We build CNC routers for wood, plastics and light aluminium work, and we buy in the motor spindle that carries the cutter.
We need a water-cooled spindle of our own that fits the machines already in the field.

1. It fits our Z slide's clamp: 100 mm, h7, with at least 150 mm of straight length to grip.
2. It takes ER20 collets and nuts to ISO 15488, for shanks up to 13 mm. Run-out in the taper is at most 0.01 mm.
3. It runs from our inverter: three phases, 220 V, 400 Hz, up to 12 A. The inverter only ramps the frequency and gets no signal back. Shaft speed is 24,000 rpm, within 5 %.
4. It gives 2 kW all day and 2.8 kW in short heavy cuts.
5. Cutting puts 300 N sideways on the nose and 300 N along the shaft in a plunge. Spiral cutters also pull outwards.
6. Our pump gives 3 L/min at up to 1 bar through 8 x 5 mm hose. The spindle stays tight at 4 bar, and a leak at a water joint must not run into the wiring.
7. Hoses and a detachable cable leave at the end away from the tool. The metal body is earthed, under 0.1 ohm to the earth pin.
8. It works in fine dust and chips, and nobody will grease it.
9. Our workshop can change its bearings without scrapping the body.
10. It weighs at most 10 kg and is at most 350 mm long, without hoses and cable.
11. We expect 2,000 a year. It is a middle-priced product: cost matters, but not ahead of running true.

The maker is a precision turning and grinding shop that also winds motors. The budget covers small, simple tools but no casting dies, and its forming rolls take metal only.

**Design reasoning**

**What the inverter decides**

At 400 Hz a two-pole field turns at 60 x 400 = 24,000 rpm; four poles would give only 12,000. The inverter knows nothing of the rotor's position, so a magnet rotor could fall out of step in a heavy cut. An induction motor simply slips a little, so I choose that.

I size it for 3.2 kW, above the 2.8 kW asked: 3,200 / 2,513 rad/s = 1.27 N m. The rotor is 40 mm across and 90 mm long. That asks for a shear of 1.27 / (2π x 0.02² x 0.09) = 5.6 kPa at its surface, which is modest for a cooled motor.

The stator has 18 slots and an air gap of 0.3 mm. Each slot leaves about 35 mm² for twelve conductors. At a fill of 0.42 that is 1.2 mm² each, or about 10 A/mm² at 12 A. The heat has to leave through water close behind the stack.

The cage is 22 copper bars brazed into two copper rings. A cast cage would need a die that the budget rules out.

**Thrust both ways at 24,000 rpm**

One layout has tandem bearings at each end, pushed apart by springs. An outward pull would then work against the springs, so they would have to hold more than the largest pull on the small rear bearings all the time.

Instead, two 7005 angular contact bearings stand back to back at the nose and take thrust both ways. Two 7002 bearings at the rear carry the tail sideways. A side load of 300 N at the shaft's end puts 300 x 244.5 / 182 = 403 N on the front pair.

The rear outer rings slide in their seat under six springs, each squeezed 3 mm at 4 N/mm: 72 N in all. A shaft 10 K warmer grows about 0.02 mm over the 157 mm between the two bearing pairs. That changes the spring force by only 0.5 N.

The front pair is preloaded through two spacers. The outer one is 0.010 mm shorter, which eases the pair to an estimated 100 N cold; the warm shaft raises this to about 270 N.

**The shaft and its nose**

The shaft is nitrided 42CrMo4, with journals and seats ground. The ER20 taper runs into a 13.2 mm bore, 36 mm deep from the end, which clears a 13 mm shank. The shaft is most stressed in the 21.6 mm undercut ahead of the rotor, 154 mm from the middle of the rear pair. The side load puts 103 N on that pair, which gives 103 x 154 / 989 = 16 MPa.

**Water round the stator, ports at one end**

The aluminium core holds the stator and carries eight lengthwise channels, each about 4 mm deep in the middle. They join at alternate ends, so water runs to and fro and leaves beside its inlet. One unbroken rib parts the two.

A single spiral groove would finish at the nose and need a way back. Only 5 mm of metal lies between channel floor and stator, too little for a 4.5 mm return drilling.

A 40 mm side cutter mills channels and crossings from outside. A stainless 304 sleeve closes them, with an O-ring near each end. Its 3 mm wall sees 0.4 x 47 / 3 = 6 MPa at 4 bar. It is pressed on two lands, then ground outside, so the clamp face is finished after the fit has strained it.

The stator is shrunk into the core with at least 0.064 mm of interference. Aluminium outgrows steel by about 0.044 mm on this diameter in a 50 K rise, so it stays gripped.

**Keeping dust, water and wires apart**

At the nose, the locknut's flange turns inside the nose cover with 0.3 mm of gap. Dust must travel inwards past a spinning face to reach the bearings, which have their own seals and are greased for life.

At the rear, water crosses from cap to core inside O-rings. A shallow slot leads any leak there out to the body's seam. The leads occupy a separate hollow in the middle of the cap. A moulded cover keeps them off the shaft and gives them a tie point. An earth screw of its own joins the rear seat to pin 4.

**How the pieces are made**

- The sleeve is turned and honed. The core, front housing, nose cover, rear seat and cap are turned, then drilled; the core and cap are also milled. Bearing bores are ground with their shoulders.
- The rear seat is C45 steel, since its bearing rings slide.
- The stacks are stamped from 0.35 mm sheet, which needs webs wider than the sheet is thick.
- Slot liners and wedges are creased from polyester film into a channel and cut to length, so each has one thickness and one section.
- Only the bearing cover is moulded. Its dome has draft and nothing is undercut, so the tool stays simple.
- Bearings, springs, seals, collet, nut, hose fittings, connector and socket-head screws are bought.

**Order of assembly**

1. Upset and braze the cage, shrink it on the shaft between two balance rings, and balance.
2. Line the stator, draw in its coils and wedges together, varnish it, and shrink the core over it.
3. Fit the jacket O-rings, press on the sleeve and rear seat, test for leaks, and grind the outside.
4. Build front housing, bearings, spacers, nose cover and locknut onto the shaft. Slide this unit in from the front and screw it down.
5. From the rear, fit springs, washer, bearings, shaft screw and bearing cover.
6. Fix the earth lug, tie the leads and fit the cap. Solder the socket behind it, then screw the socket down.
7. Fit the hose fittings, then collet and nut.

**Check against the brief**

1. Clamp: met; 100 h7 over 184.3 mm between the end chamfers.
2. Tool nose: ER20 and 13 mm shanks met. Run-out to be tested.
3. Speed: to be tested. The bars lose an estimated 60 W of 3,200, so slip should be near 2 %. The bearings' estimated limit is 25,500 rpm, a thin margin, which their maker must confirm at the warm preload before release.
4. Power: to be tested. If continuous running is held to 8 A to limit heating, 2 kW needs efficiency times power factor of 0.66; 2.8 kW at 12 A needs 0.61.
5. Loads: side load met on shaft stress: even a fourfold notch effect makes 64 MPa, against some 400 MPa that 42CrMo4 endures in rotating bending. A plunge plus the springs is 372 N. The front pair's unloaded row lifts at about 2.8 times preload: 760 N warm, but only 280 N stone cold. The thrust target is therefore missed until the spindle has warmed. This stays open: either a smaller spacer offset gives at least 372 / 2.8 = 133 N cold, with warm preload and speed limit worked out again, or the buyer agrees to a warm-up, whose length is still to be measured. Side load together with thrust, and the outward pull, are to be tested.
6. Water: the narrowest passage is 3.5 mm, where 3 L/min runs at 5.2 m/s. Pressure drop and tightness at 4 bar are to be tested. The leak path away from the wiring is provided.
7. Connections: rear exit met. The earth path isn't assured: anodising insulates core and cap from the steel parts, so bare contact faces must be specified. Earth resistance is then to be tested, and the connector's 25 A rating confirmed by its supplier.
8. Dust: to be tested; no greasing is needed.
9. Bearings: met; two M5 jacking holes push the front housing off. The price is that the socket must be unsoldered first.
10. Size: met; about 9 kg, and 317 mm to the ends of the hose fittings with the cable plug off.
11. Cost: not costed.

design.py (build123d, millimetres) builds the pieces and their assembly, and ends with product, the parts list, where each made piece names the folder of its shop programs. Its other words: bodies: what moves as one, the first standing still; joins: how the copies of a body hold; joints: a tree, each at 0 in the pose drawn; after: joints that move first; loose: taken away before the rest moves; springs: their two ends; order: each copy with the way it comes from, and how far; show: about six seconds of the product at work; stands: false if it is held, hung or bolted down; mounted: what a wall, door or bench holds; set: formed after fitting; comes_out: pulls right out; beside: lies by the product; part_of: the larger machine; in_place: wound, tied or threaded where it sits; yearly: how many are made in a year; spec: the ratings, loads, sizes and flows of such a product; turn: leaves its place by turning; harnesses: wires and cables with their ends, holds and runs, cut to length; tolerances: datums, sizes and fits that matter, by piece. Part 1 of 2:

FILE: design.py
"""Water-cooled router spindle: 100 mm body, ER20 nose, 220 V, 400 Hz, 24,000 rpm."""
from math import cos, dist, radians, sin, sqrt, tan

from build123d import *

# Pieces are built along z, nose toward -z, water ports either side of +x. Names in _AT are places along the spindle, from the body's front face.

# Body
BODY_D, FLANGE_L, CORE_L, CAP_L = 100, 14, 185, 26
NOSE_D, STEP_L, NOSE_L = 70, 7, 16
NOSE_GAP, SEAM = 0.5, 0.15  # so that the nose cover bears on the bearings, and housing and cap on the core
SLEEVE_L = CORE_L - 2 * SEAM
CAP_AT = FLANGE_L + CORE_L
END_AT = CAP_AT + CAP_L
ROLL = 55
SHRINK, SLEEVE_FIT, SEAT_FIT, ROTOR_FIT, SLIP, RIB_PLAY = 0.08, 0.03, 0.04, 0.03, 0.03, 0.12  # fits on the diameter
UNDERCUT, UNDERCUT_W = 0.4, 1.5  # at the shoulders of ground seats
EDGE_BREAK = 0.3  # at counterbores and spanner flats

# Water jacket
JACKET_D, REGISTER_D, REGISTER_L, HEAD_ROOM_D = 94, 77, 8, 70
CHANNELS, CHANNEL_FLOOR, CHANNEL_FLOOR_W, CHANNEL_R, CHANNEL_END, CROSSING_W = 8, 43, 8, 20, 20, 15  # the flanks have the side cutter's radius
GROOVE_D, GROOVE_W, GROOVE_END, JACKET_CORD = 91, 2.8, 16, 2  # for O-rings 89 x 2, stretched 2%
STOP_D, STOP_L, LEAD_IN_D, LEAD_IN_L = 97, 2, 95.6, 3  # the core's collar that stops the sleeve, and the sleeve's lead-in
REAR_STEP_D, REAR_STEP_L, STEP_LEAD_L = 93.5, 10.5, 1.5  # where the sleeve's rear end grips the core
PORT_R, PORT_ANGLE = 38, 25
PORT_D, PORT_DEPTH, RISER_D, RISER_DEPTH = 5, 27.5, 4.5, 24
SEAL_CORD, SEAL_DEPTH, PORT_RECESS_D, STUD_RECESS_D = 1.5, 1.15, 9, 11  # for O-rings 6 x 1.5 and 8 x 1.5
WEEP_W, WEEP_DEPTH, WEEP_R = 2, 0.3, 47.5  # slots that lead a leak at the ports out to the seam, away from the wiring
GROOVE_ZS = (GROOVE_END, CORE_L - GROOVE_END)
CHANNEL_ANGLES = [(i + 0.5) * 360 / CHANNELS for i in range(CHANNELS)]
FRONT_CROSSINGS, REAR_CROSSINGS = ([i * 360 / CHANNELS for i in range(first, CHANNELS, 2)] for first in (1, 2))

# Bearings, ISO 15: two 7005C back to back at the front take thrust both ways; two 7002C in tandem at the rear are sprung
FRONT_BORE, FRONT_OD, FRONT_W = 25, 47, 12
REAR_BORE, REAR_OD, REAR_W = 15, 32, 9
FRONT_AT, SPACER_L, SHOULDER_L, REAR_AT = -5, 8, 4, 184
JOURNAL_FIT, FLOAT_FIT = 0.002, 0.016  # journals over the bearings' marked bores; the rear bore before the seat is pressed in, which closes it
JOURNAL_BAND, FLOAT_BAND = [-0.006, 0], [0, 0.007]  # limits of the journals and of the rear bore
SPACER_OFFSET = 0.01  # the outer spacer is shorter, which sets the mounted pair to 100 N cold; the warm shaft adds the rest
COLLAR_AT = FRONT_AT + 2 * FRONT_W + SPACER_L
SEAT_D, SEAT_L, SEAT_FLANGE_D, SEAT_FLANGE_L, SEAT_HOLE_D = 58, 30, 63, 4, 20
WASHER_T, WASHER_FLOAT = 2, 1
SPRINGS, SPRING_R, SPRING_D, SPRING_WIRE, SPRING_L, POCKET_D = 6, 13.5, 4, 0.6, 10, 4.3  # 72 N in all
SPRING_AT = REAR_AT - WASHER_T - SPRING_L
LOCK_HUB_D, LOCK_FLANGE_D, LOCK_FLANGE_L, LABYRINTH_GAP = 32, 44, 6, 0.3
LOCK_L = NOSE_L + FRONT_AT
LOCK_PIN_R, LOCK_PIN_D, LOCK_PIN_DEPTH = 17.25, 4, 5
TRAP_D, TRAP_Z, TRAP_W = 36, 7.6, 1.5  # dust groove in the nose cover
COVER_D, COVER_T, DOME_D, DOME_H, EAR_W = 36, 2, 29, 6.5, 8

# Motor
STATOR_D, ROTOR_D, AIR_GAP, STACK_L, STACK_AT = 76, 40, 0.3, 90, 54
SLOTS, SLOT_MOUTH, SLOT_TOP, SLOT_FLOOR, SLOT_W, SLOT_R = 18, 2, 21, 29.5, 4.3, 1.25
LINER_T, WEDGE_T, WEDGE_LAP, WEDGE_R, OVERHANG = 0.35, 0.5, 3.5, 0.75, 3  # the wedge is a U whose legs lap inside the liner
HEAD_D, HEAD_BORE, HEAD_L = 64, 44, 17  # winding heads
BARS, BAR_D, BAR_R = 22, 3, 17.6  # 22 bars and 18 slots share no slot harmonic under the 89th, so the cage needs no skew
BAR_HOLE_D, BAR_HEAD_D, BAR_HEAD_L, END_RING_BORE, END_RING_L = 3.05, 4.2, 1, 27, 6
BALANCE_D, BALANCE_HUB_L, BALANCE_L = 37, 8, 15  # a ring at each end of the rotor, whose rim is drilled at balancing
LINER_L, BAR_L = STACK_L + 2 * OVERHANG, STACK_L + 2 * END_RING_L

# Shaft, with an ER20 nose to ISO 15488
SHAFT_AT, NECK_D = -51.5, 22.5
ER_THREAD, ER_PITCH, ER_THREAD_L, ER_MOUTH, ER_ANGLE = 25, 1.5, 13.5, 20, 8
TOOL_ROOM_D, TOOL_ROOM_L = 13.2, 36  # clears a 13 mm shank
ER_DEPTH = (ER_MOUTH - TOOL_ROOM_D) / 2 / tan(radians(ER_ANGLE))
FLATS_AF, FLATS_Z, FLATS_L = 19, 25, 9
COLLAR_D, ABUTMENT_D, ROTOR_BORE, TAIL_D, RELIEF_L = 30, 26, 22, 19, 3
NIP = 0.5  # the journals end short of the inner rings, so that locknut and screw clamp them
SHAFT_L = REAR_AT + 2 * REAR_W - NIP - SHAFT_AT
SCREW_L, SCREW_HEAD_L, SCREW_AF, SCREW_HEX_L, SCREW_NECK_D = 14, 4.5, 13, 3, 6.2

# ER20 collet and type A nut, ISO 15488
COLLET_D, COLLET_L, COLLET_CONE_L, COLLET_GROOVE_D, COLLET_GROOVE_W, COLLET_OUT = 21, 31.5, 4.8, 17.4, 2.8, 11.2
COLLET_BORE, COLLAPSE, SLITS, SLIT_W, SLIT_L = 6, 1, 4, 0.5, 27.5  # grips shanks of 6 to 5
NUT_STROKE = COLLAPSE / 2 * (1 / tan(radians(ER_ANGLE)) + 1 / tan(radians(30)))
COLLET_FACE_D = COLLET_D - 2 * COLLET_CONE_L * tan(radians(30))
NUT_D, NUT_L, NUT_AF, NUT_HEX_L, NUT_HEX_ANGLE = 34, 19, 30, 8.5, 12
NUT_FACE_D, CROWN_L, CROWN_R = 25, 4, 9
LIP_Z, LIP_W, LIP_ROOM_D, NUT_SEAT_L = 5.1, 1.4, 21.4, 4.1
LIP_OPENING, LIP_OFFSET = 20.8, 1.2  # the collet's head springs through it
LIP_D = LIP_OPENING - 2 * LIP_OFFSET
DIMPLE_D, DIMPLE_DEPTH, DIMPLE_Z, DIMPLE_ANGLES = 4.5, 1.75, 13.5, (-34, 10, 33)  # balance the lip
DIMPLE_POINT = DIMPLE_D / 2 / tan(radians(59))

# Hose fittings, for hose 8 x 5 or 8 x 6
FITTING_AF, FITTING_HEX_L, FITTING_THREAD_END, FITTING_L = 13, 11, 18.5, 29
FITTING_BORE, NIPPLE_D, STUD_L, STUD_NECK_D, RUNOUT_L = 3.5, 6.2, 15, 6.6, 2
BEAD_D, BEAD_Z, BEAD_W, BEAD_CONE_L, TIP_D = 7, 22.8, 0.5, 2.7, 5.4
HOSE_THREAD, HOSE_PITCH, HOSE_NECK_D = 12, 1, 10.6
HOSE_NUT_Z, HOSE_NUT_AF, HOSE_NUT_HEX_L, HOSE_NUT_L, HOSE_HOLE_D = 14.5, 14, 7.5, 12, 8.1

# Power socket and plug, size WS20, and leads
SOCKET_D, SOCKET_NECK_L, SOCKET_THREAD, SOCKET_L = 21, 8, 20, 18
SOCKET_FLANGE, SOCKET_FLANGE_T, SOCKET_SCREWS, SOCKET_HOLE_D = 30, 2, 23, 19
GASKET_T, GASKET_SQUEEZE = 1, 0.2
SOCKET_AT = END_AT + GASKET_T - GASKET_SQUEEZE
INSERT_D, PIN_D, PIN_PITCH, PIN_BACK = 17, 2.5, 6, 7
CUP_BORE, CUP_L, CUP_SLEEVE_D, CUP_SLEEVE_L = 1.9, 4, 3.3, 7  # the pins' solder cups, and the heat-shrink over each joint
HOLLOW_D, HOLLOW_L = 56, 20  # wiring room in the cap
SOCKET_HOLE_R = 1.5  # both edges of the hole through which the leads are drawn
SOCKET_TURN = 180  # the key faces away from the ports, so the earth lead takes the longest way to its pin
LEAD_HOLE_D, LEAD_R, LEAD_ANGLES = 4, 24.5, (160, 180, 200)
LOOP_D, LOOP_R, LOOP_H, TIE_ANGLE, FORK_ANGLE = 5.6, 22, 10, 300, 80  # the sleeved loop of all four leads, over the screw heads on the rear seat
BRIDGE_W, BRIDGE_H, TIE_SLOT_W = 4, 4, 4  # tie bridge on the bearing cover, for a tie up to 3 wide
EARTH_R, EARTH_ANGLE, LUG_ANGLE, LUG_T, LUG_L, LUG_D = 23, 55, 160, 0.8, 12, 3.4
LOCK_WASHER_T = 1.2  # DIN 7980
LEAD_LS, EARTH_L, LOOP_L, TAIL_LS = (100, 90, 82), 85, 55, (35, 30, 32, 40)  # free lengths: to the tie, on to the fork, and to pins 1 to 4
EARTH_WAY, TAIL_WAY = ((120, 8, 24), (180, 8, 20), (240, 8, 21)), (120, LOOP_H, 13)  # angle, height and radius: round the dome, and in over it
LEADS_AT, DECK_AT, CUPS_AT = STACK_AT + STACK_L + OVERHANG + HEAD_L, CAP_AT + SEAT_FLANGE_L, SOCKET_AT - PIN_BACK
DUST_CAP_D, DUST_RIM_D, DUST_CAP_BORE = 21.2, 23, 19.6
PLUG_PLACE, PLUG_L, PLUG_RING_D, PLUG_D, PLUG_CLAMP_D = (-77, 50.5), 42, 25, 22, 19
BOOT_D, BOOT_TIP_D, BOOT_TIP_BORE, BOOT_L = 14, 11, 6.5, 34
BOOT_BORE = 11.5  # the tapered boot is cut back to suit the cable, 4 x 1.5 mm2 screened


def polar(r, angles):
    return [(r * cos(radians(a)), r * sin(radians(a))) for a in angles]


def circle_of(r, count, start=0):
    return polar(r, [start + i * 360 / count for i in range(count)])


# Tapped holes (thread, pitch, depth), screw holes (clearance, counterbore, its depth) and their places
NOSE_TAP, FLANGE_TAP, CAP_TAP, JACK_TAP = (4, 0.7, 9.5), (4, 0.7, 12), (5, 0.8, 12), (5, 0.8, FLANGE_L)
COVER_TAP, EARTH_TAP, SOCKET_TAP = (3, 0.5, 7.5), (4, 0.7, 9), (3, 0.5, CAP_L - HOLLOW_L)
PORT_TAP, SHAFT_TAP, HOSE_TAP = (8, 1, STUD_L + 1.5), (8, 1.25, 16), (HOSE_THREAD, HOSE_PITCH, 5)
M3_HOLE, M4_HOLE, M5_HOLE = 3.4, (4.5, 8, 4.5), (5.5, 10, 6)
NOSE_HOLES, FLANGE_HOLES, JACK_HOLES = circle_of(29, 4, 45), circle_of(42.5, 6), circle_of(42.5, 2, 90)
CAP_HOLES, COVER_HOLES, POCKETS = circle_of(PORT_R, 4), circle_of(21, 3), circle_of(SPRING_R, SPRINGS)
PORTS, LEAD_HOLES, EARTH_HOLE = polar(PORT_R, (PORT_ANGLE, -PORT_ANGLE)), polar(LEAD_R, LEAD_ANGLES), polar(EARTH_R, [EARTH_ANGLE])[0]
RISER_WAYS = polar(1, (CHANNEL_ANGLES[0], CHANNEL_ANGLES[-1]))
SOCKET_HOLES = [(i * SOCKET_SCREWS / 2, j * SOCKET_SCREWS / 2) for i in (-1, 1) for j in (-1, 1)]
PINS = circle_of(PIN_PITCH / sqrt(2), 4, SOCKET_TURN + 135)
BAR_HOLES, LOCK_PINS = circle_of(BAR_R, BARS), circle_of(LOCK_PIN_R, 4)


def section(outside, inside):
    """Outside and inside of a turned piece as (diameter, z), front to rear. A third number chamfers that corner."""
    loop = outside + inside[::-1]
    corners = []
    for i, (d, z, *size) in enumerate(loop):
        ends = [(p, size[0] / dist((d / 2, z), (p[0] / 2, p[1]))) for p in (loop[i - 1], loop[(i + 1) % len(loop)]) if size]
        corners.append([(d + (p[0] - d) * t, z + (p[1] - z) * t) for p, t in ends] or [(d, z)])
    return sum(corners[:len(outside)], []), sum(corners[len(outside):], [])[::-1]


def er_taper(depth):
    return ER_MOUTH - 2 * depth * tan(radians(ER_ANGLE))


# Sections of the jacket: the core has a register, the stator's seat and shoulder, room for the winding, and the rear seat's bore.
# The sleeve slides on cold, clear of the ribs (stator and anodising swell them 0.09), and is tight on a land at each end, outside the O-rings.
# The rear land is a step smaller, so both take hold in the last 10 mm of its way.
FRONT_LAND_D, RIB_D, REAR_LAND_D = JACKET_D + SLEEVE_FIT, JACKET_D - RIB_PLAY, REAR_STEP_D + SLEEVE_FIT
SLEEVE_STOP, SLEEVE_STEP, CORE_STEP = STOP_L - SEAM, SLEEVE_L - REAR_STEP_L - STEP_LEAD_L, CORE_L - REAR_STEP_L - STEP_LEAD_L - 0.5
SLEEVE = section([(BODY_D, 0, 0.2), (BODY_D, SLEEVE_L, 0.2)],
                 [(STOP_D + 0.2, 0), (STOP_D + 0.2, SLEEVE_STOP), (LEAD_IN_D, SLEEVE_STOP), (JACKET_D, SLEEVE_STOP + LEAD_IN_L),
                  (JACKET_D, SLEEVE_STEP), (REAR_STEP_D, SLEEVE_STEP + STEP_LEAD_L), (REAR_STEP_D, SLEEVE_L, 0.3)])
STATOR_Z = STACK_AT - FLANGE_L
CORE = section([(STOP_D, 0, 0.3), (STOP_D, STOP_L), (FRONT_LAND_D, STOP_L), (FRONT_LAND_D, GROOVE_END), (RIB_D, GROOVE_END),
                (RIB_D, CORE_STEP - 0.5), (REAR_LAND_D, CORE_STEP), (REAR_LAND_D, CORE_L, 0.8)],
               [(REGISTER_D, 0, 0.5), (REGISTER_D, STATOR_Z - 2), (STATOR_D, STATOR_Z), (STATOR_D, STATOR_Z + STACK_L),
                (HEAD_ROOM_D, STATOR_Z + STACK_L), (HEAD_ROOM_D, CORE_L - SEAT_L), (SEAT_D, CORE_L - SEAT_L), (SEAT_D, CORE_L, 0.6)])

# Sections at the nose: the cover clamps the outer rings, the locknut the inner ones, and between the two runs the labyrinth.
# It widens toward its mouth, so the locknut's flange slings dirt out.
HOUSING_END = COLLAR_AT + SHOULDER_L
HOUSING = section([(NOSE_D, -STEP_L, 0.4), (NOSE_D, 0), (BODY_D, 0, 0.6), (BODY_D, FLANGE_L, 0.2), (REGISTER_D - SLIP, FLANGE_L),
                   (REGISTER_D - SLIP, FLANGE_L + REGISTER_L, 0.8), (SEAT_D, FLANGE_L + REGISTER_L), (SEAT_D, HOUSING_END, 1)],
                  [(FRONT_OD, -STEP_L, 0.6), (FRONT_OD, COLLAR_AT), (FRONT_OD - 6, COLLAR_AT), (FRONT_OD - 6, COLLAR_AT + 1),
                   (COLLAR_D + 1, COLLAR_AT + 1), (COLLAR_D + 1, HOUSING_END)])
NOSE_T = NOSE_L - STEP_L - NOSE_GAP
RECESS_D, RECESS_L, THROAT_D = LOCK_FLANGE_D + 2 * LABYRINTH_GAP, LOCK_FLANGE_L + LABYRINTH_GAP, LOCK_HUB_D + 2 * LABYRINTH_GAP
NOSE_COVER = section([(NOSE_D, 0, 0.6), (NOSE_D, NOSE_T, 0.4), (FRONT_OD - 0.1, NOSE_T), (FRONT_OD - 0.1, LOCK_L, 0.3)],
                     [(RECESS_D, 0, 0.3), (RECESS_D, RECESS_L), (THROAT_D, RECESS_L), (THROAT_D, LOCK_L - 0.6), (FRONT_OD - 6, LOCK_L - 0.6), (FRONT_OD - 6, LOCK_L)])
LOCKNUT = section([(LOCK_FLANGE_D, 0, 0.3), (LOCK_FLANGE_D, LOCK_FLANGE_L, 0.3), (LOCK_HUB_D, LOCK_FLANGE_L), (LOCK_HUB_D, LOCK_L, 0.3)],
                  [(ER_THREAD, 0), (ER_THREAD, LOCK_L)])
INNER_SPACER = (COLLAR_D, FRONT_BORE + 0.05, SPACER_L)
OUTER_SPACER = (FRONT_OD - 0.05, FRONT_OD - 6, SPACER_L - SPACER_OFFSET)

# Sections at the rear: the outer rings slide in the seat, whose flange centres the cap
WASHER = (REAR_OD - 0.2, 2 * SPRING_R - SPRING_D, WASHER_T)
SEAT_FLOOR = REAR_AT - WASHER_T - WASHER_FLOAT - CAP_AT
SEAT = section([(SEAT_D + SEAT_FIT, -SEAT_L, 1), (SEAT_D + SEAT_FIT, 0), (SEAT_FLANGE_D - 0.1, 0), (SEAT_FLANGE_D - 0.1, SEAT_FLANGE_L, 0.6)],
               [(SEAT_HOLE_D, -SEAT_L), (SEAT_HOLE_D, SEAT_FLOOR), (REAR_OD + FLOAT_FIT, SEAT_FLOOR), (REAR_OD + FLOAT_FIT, SEAT_FLANGE_L, 0.5)])
CAP = section([(BODY_D, 0, 0.2), (BODY_D, CAP_L, 0.6)],
              [(SEAT_FLANGE_D, 0, 0.3), (SEAT_FLANGE_D, SEAT_FLANGE_L + 0.1), (HOLLOW_D, SEAT_FLANGE_L + 0.1), (HOLLOW_D, HOLLOW_L), (0, HOLLOW_L), (0, CAP_L)])

# Section of the shaft: nose thread, neck, locknut thread, front journal, collar, rotor seat, rear journal
LOCK_Z, JOURNAL_Z, COLLAR_Z, ROTOR_Z, TAIL_Z = (at - SHAFT_AT for at in (-NOSE_L, FRONT_AT + NIP, COLLAR_AT, STACK_AT - BALANCE_L, REAR_AT))
ROTOR_END = ROTOR_Z + STACK_L + 2 * BALANCE_L + 1
FRONT_JOURNAL, ROTOR_SEAT, REAR_JOURNAL = FRONT_BORE + JOURNAL_FIT, ROTOR_BORE + ROTOR_FIT, REAR_BORE + JOURNAL_FIT
SHAFT = section([(ER_THREAD, 0, 1), (ER_THREAD, ER_THREAD_L), (NECK_D, ER_THREAD_L + 1.25), (NECK_D, LOCK_Z - 1.25), (ER_THREAD, LOCK_Z),
                 (ER_THREAD, JOURNAL_Z - RELIEF_L), (NECK_D, JOURNAL_Z - RELIEF_L), (NECK_D, JOURNAL_Z), (FRONT_BORE - 0.5, JOURNAL_Z), (FRONT_JOURNAL, JOURNAL_Z + 1),
                 (FRONT_JOURNAL, COLLAR_Z), (COLLAR_D, COLLAR_Z), (COLLAR_D, COLLAR_Z + 8), (ABUTMENT_D, COLLAR_Z + 10), (ABUTMENT_D, ROTOR_Z),
                 (ROTOR_SEAT, ROTOR_Z), (ROTOR_SEAT, ROTOR_END), (TAIL_D, ROTOR_END + 5), (TAIL_D, TAIL_Z),
                 (REAR_JOURNAL, TAIL_Z), (REAR_JOURNAL, SHAFT_L, 0.5)],
                [(ER_MOUTH, 0), (TOOL_ROOM_D, ER_DEPTH), (TOOL_ROOM_D, TOOL_ROOM_L), (0, TOOL_ROOM_L), (0, SHAFT_L)])
SHAFT_UNDERCUTS = [(d - UNDERCUT, z, z + UNDERCUT_W) for d, z in ((FRONT_BORE, COLLAR_Z - UNDERCUT_W), (ROTOR_BORE, ROTOR_Z), (REAR_BORE, TAIL_Z))]
BALANCE_RING = section([(ABUTMENT_D, 0), (ABUTMENT_D, BALANCE_HUB_L), (BALANCE_D, BALANCE_HUB_L), (BALANCE_D, BALANCE_L)], [(ROTOR_BORE, 0), (ROTOR_BORE, BALANCE_L)])
SHAFT_SCREW = section([(SHAFT_TAP[0], -SCREW_L, 0.9), (SHAFT_TAP[0], 0), (TAIL_D, 0), (TAIL_D, SCREW_HEAD_L)], [(0, -SCREW_L), (0, SCREW_HEAD_L)])

# Sections of collet and nut
COLLET = section([(COLLET_FACE_D, 0), (COLLET_D, COLLET_CONE_L), (COLLET_D, COLLET_CONE_L + COLLET_GROOVE_W), (er_taper(COLLET_L - COLLET_OUT), COLLET_L)],
                 [(COLLET_BORE, 0), (COLLET_BORE, COLLET_L)])
NUT_SEAT = [(COLLET_FACE_D + 2 * z * tan(radians(30)), z) for z in (0, NUT_SEAT_L)]
NUT = section([(NUT_FACE_D, 0), *[(NUT_D - 2 * EDGE_BREAK, z) for z in (CROWN_L, NUT_HEX_L)], (NUT_D, NUT_HEX_L + EDGE_BREAK), (NUT_D, NUT_L, 0.8)],
              [*NUT_SEAT, (LIP_ROOM_D, NUT_SEAT_L), (LIP_ROOM_D, LIP_Z), (LIP_D, LIP_Z),
               (LIP_D, LIP_Z + LIP_W), (ER_THREAD, LIP_Z + LIP_W), (ER_THREAD, NUT_L)])

# Sections of a hose fitting: the hose goes over the nipple's bead, and the nut's cone closes on it there
FITTING = section([(PORT_TAP[0], -STUD_L, 0.7), (PORT_TAP[0], 0), (FITTING_AF - 0.2, 0), (FITTING_AF + 2.2, 0.7), (FITTING_AF + 2.2, FITTING_HEX_L - 0.7),
                   (FITTING_AF - 0.2, FITTING_HEX_L), (HOSE_THREAD, FITTING_HEX_L), (HOSE_THREAD, FITTING_THREAD_END, 0.7), (NIPPLE_D, FITTING_THREAD_END),
                   (NIPPLE_D, BEAD_Z), (BEAD_D, BEAD_Z), (BEAD_D, BEAD_Z + BEAD_W), (TIP_D, BEAD_Z + BEAD_W + BEAD_CONE_L), (TIP_D, FITTING_L - 1), (TIP_D - 1, FITTING_L)],
                  [(FITTING_BORE, -STUD_L), (FITTING_BORE, FITTING_L)])
HOSE_NUT = section([(HOSE_NUT_AF - 0.4, 0), (HOSE_NUT_AF + 2.4, 1.2), (HOSE_NUT_AF + 2.4, HOSE_NUT_HEX_L - 1.8), (12, HOSE_NUT_HEX_L), (9.6, HOSE_NUT_L)],
                   [(HOSE_THREAD, 0), (HOSE_THREAD, HOSE_TAP[2]), (HOSE_THREAD - HOSE_PITCH, HOSE_TAP[2]), (HOSE_THREAD - HOSE_PITCH, HOSE_TAP[2] + 1.5 * HOSE_PITCH),
                    (HOSE_HOLE_D, HOSE_NUT_L - 2), (HOSE_HOLE_D, HOSE_NUT_L)])


def turned(outside, inside):
    with BuildPart() as piece:
        with BuildSketch(Plane.XZ):
            Polygon(*[(d / 2, z) for d, z in outside + inside[::-1]], align=None)
        revolve(axis=Axis.Z)
    return piece.part


def ring(d, bore, face, other_face=0):
    ends = sorted((face, other_face))
    return turned([(d, z) for z in ends], [(bore, z) for z in ends])


def tap_hole(d, pitch, depth):
    """A blind tapped hole down from z = 0; its core goes three pitches further."""
    floor = -depth - 3 * pitch
    return turned([(d - pitch, floor), (d - pitch, -depth), (d, -depth), (d, 0)], [(0, floor), (0, 0)])


def rear_face(places, z):
    return Locations(*[Pos(x, y, z) for x, y in places])


def front_face(places, z):
    return Locations(*[Pos(x, y, z) * Rot(180, 0, 0) for x, y in places])


def slot_room(top, inset=0):
    """A stator slot between parallel teeth, from the radius top outward, less a lining."""
    side = radians(180 / SLOTS)
    edge = [(x, SLOT_W / 2 + (x - SLOT_TOP) * tan(side) - inset / cos(side)) for x in (SLOT_FLOOR - inset, top)]
    with BuildSketch() as slot:
        Polygon(*edge, *[(x, -y) for x, y in edge[::-1]], align=None)
        fillet(slot.vertices().group_by(Axis.X)[-1], SLOT_R - inset)
    return slot.sketch


def make_sleeve():
    return turned(*SLEEVE)


def make_jacket_core():
    with BuildPart() as core:
        add(turned(*CORE))
        for z in GROOVE_ZS:
            add(ring(BODY_D, GROOVE_D, z - GROOVE_W / 2, z + GROOVE_W / 2), mode=Mode.SUBTRACT)
        with BuildSketch(Plane.XY.offset(CHANNEL_END)):
            with PolarLocations(CHANNEL_FLOOR + CHANNEL_R, CHANNELS, CHANNEL_ANGLES[0]):
                SlotCenterToCenter(CHANNEL_FLOOR_W, 2 * CHANNEL_R, rotation=90)
        extrude(amount=CORE_L - 2 * CHANNEL_END, mode=Mode.SUBTRACT)
        floor = lambda angle, z: Plane(Rot(0, 0, angle) * Pos(CHANNEL_FLOOR, 0, z) * Plane.YZ.location)
        end = CHANNEL_END + CROSSING_W / 2  # ribs are crossed at alternate ends; the one between the ports is whole
        with BuildSketch(*[floor(a, end) for a in FRONT_CROSSINGS], *[floor(a, CORE_L - end) for a in REAR_CROSSINGS]):
            Rectangle(JACKET_D / 2, CROSSING_W)
        extrude(amount=BODY_D / 2 - CHANNEL_FLOOR, mode=Mode.SUBTRACT)
        with rear_face(PORTS, CORE_L):
            Hole(PORT_D / 2, PORT_DEPTH)
        for port, way in zip(PORTS, RISER_WAYS):
            with BuildSketch(Plane((*port, CORE_L - RISER_DEPTH), z_dir=(*way, 0))):
                Circle(RISER_D / 2)
        extrude(amount=BODY_D / 2 - PORT_R, mode=Mode.SUBTRACT)
        with front_face(FLANGE_HOLES, 0):
            add(tap_hole(*FLANGE_TAP), mode=Mode.SUBTRACT)
        with rear_face(CAP_HOLES, CORE_L):
            add(tap_hole(*CAP_TAP), mode=Mode.SUBTRACT)
    return core.part


def make_front_housing():
    with BuildPart() as housing:
        add(turned(*HOUSING))
        add(ring(FRONT_OD + UNDERCUT, 0, COLLAR_AT - UNDERCUT_W, COLLAR_AT), mode=Mode.SUBTRACT)
        with front_face(FLANGE_HOLES, 0):
            Hole(M4_HOLE[0] / 2)
            CounterSinkHole(M4_HOLE[1] / 2, M4_HOLE[1] / 2 + EDGE_BREAK, M4_HOLE[2], 90)
        with front_face(JACK_HOLES, 0):
            Hole(JACK_TAP[0] / 2)
        with front_face(NOSE_HOLES, -STEP_L):
            add(tap_hole(*NOSE_TAP), mode=Mode.SUBTRACT)
    return housing.part


def make_nose_cover():
    with BuildPart() as cover:
        add(turned(*NOSE_COVER))
        add(ring(TRAP_D, 0, TRAP_Z, TRAP_Z + TRAP_W), mode=Mode.SUBTRACT)
        with front_face(NOSE_HOLES, 0):
            Hole(M4_HOLE[0] / 2)
            CounterSinkHole(M4_HOLE[1] / 2, M4_HOLE[1] / 2 + EDGE_BREAK, M4_HOLE[2], 90)
    return cover.part


def make_locknut():
    with BuildPart() as nut:
        add(turned(*LOCKNUT))
        with front_face(LOCK_PINS, 0):
            Hole(LOCK_PIN_D / 2, LOCK_PIN_DEPTH)
    return nut.part


def make_inner_spacer():
    return ring(*INNER_SPACER)


def make_outer_spacer():
    return ring(*OUTER_SPACER)


def make_thrust_washer():
    return ring(*WASHER)


def make_rear_seat():
    with BuildPart() as seat:
        add(turned(*SEAT))
        add(ring(REAR_OD + UNDERCUT, 0, SEAT_FLOOR, SEAT_FLOOR + UNDERCUT_W), mode=Mode.SUBTRACT)
        with rear_face(POCKETS, SEAT_FLOOR):
            Hole(POCKET_D / 2, SPRING_L - WASHER_FLOAT)
        with rear_face(LEAD_HOLES, SEAT_FLANGE_L):
            Hole(LEAD_HOLE_D / 2)
        with rear_face(COVER_HOLES, SEAT_FLANGE_L):
            add(tap_hole(*COVER_TAP), mode=Mode.SUBTRACT)
        with rear_face([EARTH_HOLE], SEAT_FLANGE_L):
            add(tap_hole(*EARTH_TAP), mode=Mode.SUBTRACT)
    return seat.part


def tie_bridge():
    """A bar on two legs at the cover's rim: the tie goes down behind it and out underneath."""
    root, back, tip = COVER_D / 2 - COVER_T, LOOP_R - BRIDGE_W / 2, LOOP_R + BRIDGE_W / 2
    with BuildPart() as bridge:
        with BuildSketch(Plane.XZ):
            Polygon((root, 0), (tip, 0), (tip, BRIDGE_H), (back, BRIDGE_H), (COVER_D / 2, COVER_T), (root, COVER_T), align=None)
        extrude(amount=TIE_SLOT_W / 2 + COVER_T, both=True)
        fillet(bridge.edges().filter_by(Axis.X).group_by(Axis.Z)[-1], COVER_T / 2)
        with BuildSketch(Plane.XZ):
            Polygon((root, 0), (tip, 0), (tip, COVER_T), (back, COVER_T), (back, BRIDGE_H), (root, BRIDGE_H), align=None)
        extrude(amount=TIE_SLOT_W / 2, both=True, mode=Mode.SUBTRACT)
    return bridge.part


def make_bearing_cover():
    with BuildPart() as cover:
        with BuildSketch():
            Circle(COVER_D / 2)
            for x, y in COVER_HOLES:
                SlotCenterPoint((x / 2, y / 2), (x, y), EAR_W)
        extrude(amount=COVER_T)
        with BuildSketch():
            Circle(DOME_D / 2)
        extrude(amount=DOME_H, taper=10)
        fillet(cover.edges().group_by(Axis.Z)[-1], COVER_T)
        with BuildSketch():
            Circle(DOME_D / 2 - COVER_T)
        extrude(amount=DOME_H - COVER_T, taper=10, mode=Mode.SUBTRACT)
        rims = cover.edges().filter_by(lambda edge: edge.is_closed).sort_by(Axis.Z)
        fillet([rim for rim in rims if round(rim.center().Z, 2) in (COVER_T, DOME_H - COVER_T)], COVER_T / 4)
        with rear_face(COVER_HOLES, COVER_T):
            Hole(M3_HOLE / 2)
        add(tie_bridge(), rotation=(0, 0, TIE_ANGLE))
    return cover.part


def make_rear_cap():
    with BuildPart() as cap:
        add(turned(*CAP))
        with rear_face(CAP_HOLES, CAP_L):
            Hole(M5_HOLE[0] / 2)
            CounterSinkHole(M5_HOLE[1] / 2, M5_HOLE[1] / 2 + EDGE_BREAK, M5_HOLE[2], 90)
        with rear_face(PORTS, CAP_L):
            CounterBoreHole(PORT_D / 2, STUD_RECESS_D / 2, SEAL_DEPTH)
            add(tap_hole(*PORT_TAP), mode=Mode.SUBTRACT)
        with front_face(PORTS, 0):
            Hole(PORT_RECESS_D / 2, SEAL_DEPTH)
        with BuildSketch():
            with PolarLocations((PORT_R + WEEP_R) / 2, 2, -PORT_ANGLE, 4 * PORT_ANGLE):
                SlotCenterToCenter(WEEP_R - PORT_R, WEEP_W)
        extrude(amount=WEEP_DEPTH, mode=Mode.SUBTRACT)
        with rear_face([(0, 0)], CAP_L):
            Hole(SOCKET_HOLE_D / 2)
        fillet(cap.edges(Select.LAST).filter_by(GeomType.CIRCLE), SOCKET_HOLE_R)
        with rear_face(SOCKET_HOLES, CAP_L):
            Hole(SOCKET_TAP[0] / 2)
    return cap.part


def make_stator_stack():
    with BuildPart() as stack:
        with BuildSketch():
            Circle((STATOR_D + SHRINK) / 2)
            Circle(ROTOR_D / 2 + AIR_GAP, mode=Mode.SUBTRACT)
            with PolarLocations(0, SLOTS):
                add(slot_room(SLOT_TOP), mode=Mode.SUBTRACT)
            with PolarLocations(SLOT_TOP, SLOTS):
                Rectangle(SLOT_MOUTH, SLOT_MOUTH, mode=Mode.SUBTRACT)
        extrude(amount=STACK_L)
    return stack.part


def make_slot_liner():
    with BuildPart() as liner:
        with BuildSketch():
            add(slot_room(SLOT_TOP))
            add(slot_room(ROTOR_D / 2, LINER_T), mode=Mode.SUBTRACT)
        extrude(amount=LINER_L)
    return liner.part


def under_wedge(inset):
    """What the wedge's U covers, less its wall."""
    with BuildSketch() as room:
        add(slot_room(SLOT_TOP + inset, LINER_T + inset))
        fillet(room.vertices().group_by(Axis.X)[0], WEDGE_R - inset)
        split(bisect_by=Plane.YZ.offset(SLOT_TOP + WEDGE_LAP), keep=Keep.BOTTOM)
    return room.sketch


def make_slot_wedge():
    with BuildPart() as wedge:
        with BuildSketch():
            add(under_wedge(0))
            add(under_wedge(WEDGE_T), mode=Mode.SUBTRACT)
        extrude(amount=LINER_L)
    return wedge.part


def make_winding():
    with BuildPart() as winding:
        with BuildSketch(Plane.XZ):
            with Locations(*[((HEAD_D + HEAD_BORE) / 4, z) for z in (-HEAD_L / 2, LINER_L + HEAD_L / 2)]):
                Rectangle((HEAD_D - HEAD_BORE) / 2, HEAD_L)
        revolve(axis=Axis.Z)
        levels = winding.edges().filter_by(GeomType.CIRCLE).group_by(Axis.Z)
        fillet(levels[0] + levels[-1], 2.5)
        with BuildSketch():
            with PolarLocations(0, SLOTS):
                add(slot_room(SLOT_TOP + WEDGE_LAP, LINER_T))
                add(under_wedge(WEDGE_T))
        extrude(amount=LINER_L)
    return winding.part


def make_rotor_stack():
    with BuildPart() as stack:
        add(ring(ROTOR_D, ROTOR_BORE, 0, STACK_L))
        with rear_face(BAR_HOLES, STACK_L):
            Hole(BAR_HOLE_D / 2)
    return stack.part


def make_cage_bar():
    with BuildPart() as bar:
        add(ring(BAR_HOLE_D, 0, 0, BAR_L))  # upset from both ends until it fills its holes and forms two heads
        for z in (-BAR_HEAD_L, BAR_L):
            add(ring(BAR_HEAD_D, 0, z, z + BAR_HEAD_L))
    return bar.part


def make_balance_ring():
    return turned(*BALANCE_RING)


def make_end_ring():
    with BuildPart() as end_ring:
        add(ring(ROTOR_D, END_RING_BORE, END_RING_L))
        with rear_face(BAR_HOLES, END_RING_L):
            Hole(BAR_HOLE_D / 2)
    return end_ring.part


def make_shaft():
    with BuildPart() as shaft:
        add(turned(*SHAFT))
        for undercut in SHAFT_UNDERCUTS:
            add(ring(COLLAR_D, *undercut), mode=Mode.SUBTRACT)
        with Locations((0, 0, FLATS_Z)), PolarLocations(FLATS_AF / 2, 2):
            Box(NECK_D, NECK_D, FLATS_L, align=(Align.MIN, Align.CENTER, Align.MIN), mode=Mode.SUBTRACT)
        with Locations((0, 0, SHAFT_L)):
            add(tap_hole(*SHAFT_TAP), mode=Mode.SUBTRACT)  # left-hand
    return shaft.part


def hexagon_waste(af, start, length):
    """What is not metal round a hexagon."""
    with BuildPart() as waste:
        with BuildSketch(Plane.XY.offset(start)):
            Circle(af)
            RegularPolygon(af / 2, 6, major_radius=False, mode=Mode.SUBTRACT)
        extrude(amount=length)
    return waste.part


def make_shaft_screw():
    with BuildPart() as screw:
        add(turned(*SHAFT_SCREW))  # left-hand thread
        add(ring(TAIL_D, SCREW_NECK_D, -RELIEF_L, 0), mode=Mode.SUBTRACT)
        add(hexagon_waste(SCREW_AF, SCREW_HEAD_L - SCREW_HEX_L, SCREW_HEX_L), mode=Mode.SUBTRACT)
    return screw.part


# Bought parts
def make_collet():
    with BuildPart() as collet:
        add(turned(*COLLET))
        add(ring(NUT_D, COLLET_GROOVE_D, COLLET_CONE_L, COLLET_CONE_L + COLLET_GROOVE_W), mode=Mode.SUBTRACT)
        for z, start in ((SLIT_L / 2, 0), (COLLET_L - SLIT_L / 2, 90 / SLITS)):  # slits from alternate ends
            with Locations((0, 0, z)), PolarLocations(0, SLITS, start, 180):
                Box(NUT_D, SLIT_W, SLIT_L, mode=Mode.SUBTRACT)
    return collet.part


def make_collet_nut():
    with BuildPart() as nut:
        with BuildSketch(Plane.XZ):
            with BuildLine():
                rim, *outline = [(d / 2, z) for d, z in NUT[0] + NUT[1][::-1]]
                RadiusArc(rim, outline[0], -CROWN_R)
                Polyline(*outline, rim)
            make_face()
        revolve(axis=Axis.Z)
        with Locations((-LIP_OFFSET, 0, LIP_Z + LIP_W / 2)):  # the off-centre lip that draws the collet out
            Cylinder(LIP_OPENING / 2, LIP_W, mode=Mode.SUBTRACT)
        add(hexagon_waste(NUT_AF, 0, NUT_HEX_L), rotation=(0, 0, NUT_HEX_ANGLE), mode=Mode.SUBTRACT)
        with Locations(*[Rot(0, 0, a) * Pos(NUT_D / 2 - DIMPLE_DEPTH, 0, DIMPLE_Z) * Rot(0, 90, 0) for a in DIMPLE_ANGLES]):
            add(turned([(0, 0), (DIMPLE_D, DIMPLE_POINT), (DIMPLE_D, DIMPLE_D)], [(0, DIMPLE_D)]), mode=Mode.SUBTRACT)
    return nut.part


def make_hose_fitting():
    with BuildPart() as fitting:
        add(turned(*FITTING))
        add(hexagon_waste(FITTING_AF, 0, FITTING_HEX_L), mode=Mode.SUBTRACT)
        add(ring(FITTING_AF, STUD_NECK_D, -RUNOUT_L, 0), mode=Mode.SUBTRACT)
        add(ring(FITTING_AF, HOSE_NECK_D, FITTING_HEX_L, FITTING_HEX_L + RUNOUT_L), mode=Mode.SUBTRACT)
    return fitting.part


def make_hose_nut():
    with BuildPart() as nut:
        add(turned(*HOSE_NUT))
        add(hexagon_waste(HOSE_NUT_AF, 0, HOSE_NUT_HEX_L), mode=Mode.SUBTRACT)
    return nut.part


def make_bearing(bore, od, width, ball, balls, corner):
    """Outer ring with its two gap seals, thick side on z = 0, and inner ring with its balls and cage."""
    mean = (bore + od) / 2
    with BuildPart() as outer:
        add(turned(*section([(od, 0, corner), (od, width, corner)],
                            [(mean + 0.4 * ball, 0), (mean + 0.4 * ball, width / 2), (mean + 0.94 * ball, width / 2), (mean + 0.94 * ball, width)])))
        with Locations((0, 0, width / 2)):
            Torus(mean / 2, 0.52 * ball, mode=Mode.SUBTRACT)
        for z in (0.3, width - 1):
            add(ring(mean + ball, mean - 0.54 * ball, z, z + 0.7))
    with BuildPart() as inner:
        add(turned(*section([(mean - 0.6 * ball, 0), (mean - 0.6 * ball, width)], [(bore, 0, corner), (bore, width, corner)])))
        add(ring(mean + 0.24 * ball, mean - 0.24 * ball, 0.16 * width, 0.84 * width))
        with Locations((0, 0, width / 2)), PolarLocations(mean / 2, balls):
            Sphere(ball / 2)
    return outer.part, inner.part


def make_spring():
    return ring(SPRING_D, SPRING_D - 2 * SPRING_WIRE, 0, SPRING_L)


def make_o_ring(bore, cord):
    with BuildPart() as seal:
        Torus((bore + cord) / 2, cord / 2)
    return seal.part


def make_cap_screw(d, length):
    head, key = {3: (5.5, 2.5), 4: (7, 3), 5: (8.5, 4)}[d]  # ISO 4762
    with BuildPart() as screw:
        add(turned(*section([(d, -length, 0.12 * d), (d, 0), (head, 0), (head, d, 0.1 * d)], [(0, -length), (0, d)])))
        with BuildSketch(Plane.XY.offset(d)):
            RegularPolygon(key / 2, 6, major_radius=False)
        extrude(amount=-0.55 * d, mode=Mode.SUBTRACT)
    return screw.part


def make_earth_lug():
    with BuildPart() as lug:
        with BuildSketch():
            Circle(4)
            Rectangle(LUG_L - 4, LUG_D - 1, align=(Align.MIN, Align.CENTER))
            Circle(2.15, mode=Mode.SUBTRACT)
        extrude(amount=LUG_T)
        with Locations(Pos(0, 0, LUG_D / 2) * Rot(0, 90, 0)):
            add(ring(LUG_D, 1.8, LUG_L - 5, LUG_L))
    return lug.part


def make_earth_washer():
    with BuildPart() as washer:
        add(ring(7, 4.6, 0, LOCK_WASHER_T))
        with Locations((3.5, 0, LOCK_WASHER_T / 2)):
            Box(3.5, 0.25, 4.8, rotation=(30, 0, 0), mode=Mode.SUBTRACT)
    return washer.part


def make_lead_sleeve():
    return ring(LEAD_HOLE_D - 0.1, 3, 0, DECK_AT + 1 - LEADS_AT)


def socket_flange(thickness):
    with BuildPart() as flange:
        with BuildSketch():
            RectangleRounded(SOCKET_FLANGE, SOCKET_FLANGE, 3)
            Circle(INSERT_D / 2, mode=Mode.SUBTRACT)
            with GridLocations(SOCKET_SCREWS, SOCKET_SCREWS, 2, 2):
                Circle(M3_HOLE / 2, mode=Mode.SUBTRACT)
        extrude(amount=thickness)
    return flange.part


def make_socket_gasket():
    return socket_flange(GASKET_T)


def make_socket_shell():
    with BuildPart() as shell:
        add(socket_flange(SOCKET_FLANGE_T))
        add(ring(SOCKET_D, INSERT_D, 0, SOCKET_NECK_L))
        add(ring(SOCKET_THREAD, INSERT_D, SOCKET_NECK_L, SOCKET_L))
        with Locations((INSERT_D / 2, 0, SOCKET_L)):  # slot for the plug's key
            Box(1.2, 2.2, SOCKET_L, mode=Mode.SUBTRACT)
    return shell.part


def make_socket_insert():
    with BuildPart() as insert:
        add(ring(INSERT_D, 0, CUP_L - PIN_BACK, SOCKET_NECK_L - 1))
        with GridLocations(PIN_PITCH, PIN_PITCH, 2, 2):
            Hole(PIN_D / 2)
    return insert.part


def make_socket_pin():
    with BuildPart() as pin:
        add(ring(PIN_D, 0, -PIN_BACK, SOCKET_L - 2))
        with front_face([(0, 0)], -PIN_BACK):
            Hole(CUP_BORE / 2, CUP_L)
    return pin.part


def make_cup_sleeve():
    return ring(CUP_SLEEVE_D, PIN_D, -CUP_SLEEVE_L)


def make_dust_cap():
    rim, end = SOCKET_L - 2, SOCKET_L + 1.5
    return turned(*section([(DUST_CAP_D, SOCKET_NECK_L), (DUST_CAP_D, rim - 0.8), (DUST_RIM_D, rim), (DUST_RIM_D, end, 0.6)],
                           [(DUST_CAP_BORE, SOCKET_NECK_L), (DUST_CAP_BORE, SOCKET_L), (0, SOCKET_L), (0, end)]))


def make_plug():
    with BuildPart() as plug:
        add(turned(*section([(PLUG_RING_D, 0, 0.5), (PLUG_RING_D, 11, 0.5), (PLUG_D - 2, 11), (PLUG_D - 2, 13), (PLUG_D, 13), (PLUG_D, PLUG_L - 11),
                             (PLUG_CLAMP_D, PLUG_L - 7), (PLUG_CLAMP_D, PLUG_L, 0.5)],
                            [(SOCKET_THREAD, 0), (SOCKET_THREAD, 9), (INSERT_D - 0.3, 9), (INSERT_D - 0.3, 0), (0, 0), (0, PLUG_L - 7), (BOOT_D, PLUG_L - 7), (BOOT_D, PLUG_L)])))
        with GridLocations(PIN_PITCH, PIN_PITCH, 2, 2):
            Hole(PIN_D / 2, 9)
        with Locations((0, 0, 5.5)), PolarLocations(PLUG_RING_D / 2, 24):  # grip on the coupling ring
            Box(0.7, 0.8, 8, mode=Mode.SUBTRACT)
        with Locations((0, 0, PLUG_L - 3.5)), GridLocations(1, PLUG_CLAMP_D + 1, 1, 2):  # cable clamp: two ears, two screws
            Box(5, 5.5, 5.5)
            Cylinder(2, 8, rotation=(0, 90, 0))
    return plug.part


def make_plug_boot():
    return turned(*section([(BOOT_D, PLUG_L - 7), (BOOT_D, PLUG_L), (BOOT_TIP_D, PLUG_L + BOOT_L, 0.4)],
                           [(BOOT_BORE, PLUG_L - 7), (BOOT_BORE, PLUG_L), (BOOT_TIP_BORE, PLUG_L + BOOT_L)]))


SPINDLE = Pos(0, 0, BODY_D / 2) * Plane.YZ.location * Rot(0, 0, ROLL)
FLIP = Rot(180, 0, 0)


def at(z, place=(0, 0), turn=0):
    return SPINDLE * Pos(*place, z) * Rot(0, 0, turn)


def spot(z, place=(0, 0)):
    return list(at(z, place).position)


if __name__ == "__main__":
    front_outer, front_inner = make_bearing(FRONT_BORE, FRONT_OD, FRONT_W, 6.35, 15, 0.6)
    rear_outer, rear_inner = make_bearing(REAR_BORE, REAR_OD, REAR_W, 4.76, 11, 0.3)
    liner, wedge, bar, end_ring, spring = make_slot_liner(), make_slot_wedge(), make_cage_bar(), make_end_ring(), make_spring()
    fitting, hose_nut = make_hose_fitting(), make_hose_nut()
    slots = [at(STACK_AT - OVERHANG, turn=i * 360 / SLOTS) for i in range(SLOTS)]
    fronts = [at(FRONT_AT + FRONT_W) * FLIP, at(COLLAR_AT - FRONT_W)]
    rears = [at(z) for z in (REAR_AT, REAR_AT + REAR_W)]
    assembly = Compound(children=[
        at(FLANGE_L + SEAM) * make_sleeve(),  # Sleeve-1
        at(FLANGE_L) * make_jacket_core(),  # Jacket core-1

        *[at(FLANGE_L + z) * make_o_ring(GROOVE_D, JACKET_CORD) for z in GROOVE_ZS],  # Jacket O-ring
        at(STACK_AT) * make_stator_stack(),  # Stator stack-1
        *[place * liner for place in slots],  # Slot liner
        *[place * wedge for place in slots],  # Slot wedge
        slots[0] * make_winding(),  # Winding-1
        at(SHAFT_AT, turn=6 - ROLL) * make_shaft(),  # Shaft-1
        at(STACK_AT) * make_rotor_stack(),  # Rotor stack-1
        *[at(STACK_AT - END_RING_L, p) * bar for p in BAR_HOLES],  # Cage bar
        *[at(z) * end_ring for z in (STACK_AT - END_RING_L, STACK_AT + STACK_L)],  # End ring
        *[place * make_balance_ring() for place in (at(STACK_AT) * FLIP, at(STACK_AT + STACK_L))],  # Balance ring
        at(0) * make_front_housing(),  # Front housing-1
        *[at(M4_HOLE[2], p) * FLIP * make_cap_screw(4, 20) for p in FLANGE_HOLES],  # Housing screw
        *[place * front_outer for place in fronts],  # Front bearing outer ring
        *[place * front_inner for place in fronts],  # Front bearing inner ring
        at(FRONT_AT + FRONT_W) * make_inner_spacer(),  # Inner spacer-1
        at(FRONT_AT + FRONT_W) * make_outer_spacer(),  # Outer spacer-1
        at(-NOSE_L) * make_locknut(),  # Locknut-1
        at(-NOSE_L) * make_nose_cover(),  # Nose cover-1
        *[at(M4_HOLE[2] - NOSE_L, p) * FLIP * make_cap_screw(4, 12) for p in NOSE_HOLES],  # Nose screw
        at(CAP_AT) * make_rear_seat(),  # Rear seat-1
        *[at(LEADS_AT, p) * make_lead_sleeve() for p in LEAD_HOLES],  # Lead sleeve
        *[at(SPRING_AT, p) * spring for p in POCKETS],  # Preload spring
        at(REAR_AT - WASHER_T) * make_thrust_washer(),  # Thrust washer-1
        *[place * rear_outer for place in rears],  # Rear bearing outer ring
        *[place * rear_inner for place in rears],  # Rear bearing inner ring
        at(REAR_AT + 2 * REAR_W) * make_shaft_screw(),  # Shaft screw-1
        at(DECK_AT) * make_bearing_cover(),  # Bearing cover-1
        *[at(DECK_AT + COVER_T, p) * make_cap_screw(3, 8) for p in COVER_HOLES],  # Cover screw
        at(DECK_AT, EARTH_HOLE, LUG_ANGLE) * make_earth_lug(),  # Earth lug-1
        at(DECK_AT + LUG_T, EARTH_HOLE) * make_earth_washer(),  # Earth washer-1
        at(DECK_AT + LUG_T + LOCK_WASHER_T, EARTH_HOLE) * make_cap_screw(4, 8),  # Earth screw-1
        *[at(CAP_AT + SEAL_DEPTH / 2, p) * make_o_ring(6, SEAL_CORD) for p in PORTS],  # Port O-ring
        at(CAP_AT) * make_rear_cap(),  # Rear cap-1
        *[at(END_AT - M5_HOLE[2], p) * make_cap_screw(5, 30) for p in CAP_HOLES],  # Cap screw
        *[at(END_AT - SEAL_DEPTH / 2, p) * make_o_ring(8, SEAL_CORD) for p in PORTS],  # Fitting O-ring
        *[at(END_AT, p) * fitting for p in PORTS],  # Hose fitting
        *[at(END_AT + HOSE_NUT_Z, p, turn) * hose_nut for p, turn in zip(PORTS, (-10, -25))],  # Hose nut
        at(END_AT - GASKET_SQUEEZE / 2) * make_socket_gasket(),  # Socket gasket-1
        at(SOCKET_AT, turn=SOCKET_TURN) * make_socket_shell(),  # Socket shell-1
        at(SOCKET_AT) * make_socket_insert(),  # Socket insert-1
        *[at(SOCKET_AT, p) * make_socket_pin() for p in PINS],  # Socket pin
        *[at(CUPS_AT + CUP_L, p) * make_cup_sleeve() for p in PINS],  # Cup sleeve
        *[at(SOCKET_AT + SOCKET_FLANGE_T, p) * make_cap_screw(3, 8) for p in SOCKET_HOLES],  # Socket screw
        at(SOCKET_AT) * make_dust_cap(),  # Dust cap-1
        at(SHAFT_AT - COLLET_OUT) * make_collet(),  # Collet-1
        at(SHAFT_AT - COLLET_OUT) * make_collet_nut(),  # Collet nut-1
        Pos(*PLUG_PLACE) * make_plug(),  # Cable plug-1
        Pos(*PLUG_PLACE) * make_plug_boot(),  # Plug boot-1
    ])


def copies(name, count):
    return [f"{name}-{i + 1}" for i in range(count)]


def made(name, material, finish, *threads):
    return {name: {"folder": name.lower().replace(" ", "_"), "material": material, "finish": finish, **({"threads": threads} if threads else {})}}


def thread(male, d, pitch, start, end, place=(0, 0)):
    return {"male": male, "d": d, "pitch": pitch, "from": [*place, start], "to": [*place, end]}


def limits(*seats):
    """Round faces as (diameter, z, band on the size as drawn)."""
    return {"features": [{"at": [d / 2, 0, z], "size": band} for d, z, band in seats]}


def put(way, travel, *names):
    return {"put": list(names), "from": way, "travel": travel}


def over_seat(angle, height=LOOP_H, r=LOOP_R):
    return spot(DECK_AT + height, *polar(r, [angle]))


def on_loop(angle, height=LOOP_H):
    return {"at": over_seat(angle, height), "along": list(at(0, turn=angle).y_axis.direction)}


FRONT, REAR = [-1, 0, 0], [1, 0, 0]
LUG = at(DECK_AT, EARTH_HOLE, LUG_ANGLE) * Pos(LUG_L, 0, LUG_D / 2)
PHASES, LEAD_WIRE, LEAD_AMPS = {"U": "brown", "V": "black", "W": "grey"}, "1.5 mm2 PTFE flex 600 V", 12
GREASED = "2RZ non-contact seals, greased for life with high-speed spindle grease (20% fill)"
FRONT_BEARING = {"bought": f"angular contact bearing 7005, 25 x 47 x 12, 15 deg, P4, matched, medium preload 140 N, {GREASED}",
                 "material": "bearing steel 100Cr6", "finish": "ground steel"}
REAR_BEARING = {**FRONT_BEARING, "bought": f"angular contact bearing 7002, 15 x 32 x 9, 15 deg, P4, matched, {GREASED}"}
HOSE_FITTING = {"bought": "quick-screw hose fitting with cap nut, straight, M8x1, for hose 8 x 5", "material": "brass, plated"}
SOCKET = "aviation connector WS20-4, 20 mm flanged panel socket, 4 pins, 500 V, 25 A"
PLUG = "aviation cable plug WS20-4, 20 mm, 4 contacts, with boot, 500 V, 25 A"
COLLET_TILT = {"at": spot(SHAFT_AT - 1, (COLLET_D / 2, 0)), "axis": list(SPINDLE.y_axis.direction), "angle": 9}  # hooks its groove under the lip
THREAD_LOCKED = [("Locknut", 1, "Shaft"), ("Shaft screw", 1, "Shaft"), ("Nose screw", 4, "Front housing"), ("Housing screw", 6, "Jacket core"),
                 ("Cap screw", 4, "Jacket core"), ("Cover screw", 3, "Rear seat"), ("Socket screw", 4, "Rear cap"), ("Hose fitting", 2, "Rear cap")]

product = {
    "name": "Water-cooled router spindle, 100 mm, ER20",
    "yearly": 2000,
    "pieces": {
        **made("Sleeve", "stainless steel 304", "ground steel"),
        **made("Jacket core", "aluminium 6061-T6", "anodised aluminium"),
        **made("Front housing", "stainless steel 420", "stainless steel"),
        **made("Nose cover", "stainless steel 420", "stainless steel"),
        **made("Rear seat", "steel C45", "zinc steel"),
        **made("Rear cap", "aluminium 6061-T6", "anodised aluminium", *[thread(False, *PORT_TAP[:2], CAP_L, CAP_L - PORT_TAP[2], p) for p in PORTS]),
        **made("Bearing cover", "PA6-GF30 V0", "black plastic"),
        **made("Stator stack", "electrical steel M270-35A", "steel"),
        **made("Slot liner", "PET", "white plastic"),  # liners and wedges are of electrical-grade polyester film
        **made("Slot wedge", "PET", "white plastic"),
        **made("Winding", "copper winding", "copper"),  # three phases of enamelled wire, with the heads' phase paper and lacing, as one piece
        **made("Rotor stack", "electrical steel M270-35A", "steel"),
        "Cage bar": {"folder": "cage_bar", "material": "copper ETP", "finish": "copper", "set": True},
        **made("End ring", "copper CuCr1Zr", "copper"),
        **made("Balance ring", "stainless steel 420", "stainless steel"),
        **made("Shaft", "alloy steel 42CrMo4", "ground steel", thread(True, ER_THREAD, ER_PITCH, 0, ER_THREAD_L),
               thread(True, ER_THREAD, ER_PITCH, LOCK_Z, JOURNAL_Z - RELIEF_L), thread(False, *SHAFT_TAP[:2], SHAFT_L, SHAFT_L - SHAFT_TAP[2])),
        **made("Inner spacer", "bearing steel 100Cr6", "ground steel"),
        **made("Outer spacer", "bearing steel 100Cr6", "ground steel"),
        **made("Locknut", "alloy steel 42CrMo4", "blackened steel", thread(False, ER_THREAD, ER_PITCH, 0, LOCK_L)),
        **made("Thrust washer", "steel C45", "steel"),
        **made("Shaft screw", "alloy steel 42CrMo4", "blackened steel", thread(True, *SHAFT_TAP[:2], -RELIEF_L, -SCREW_L)),  # left-hand, as in the shaft
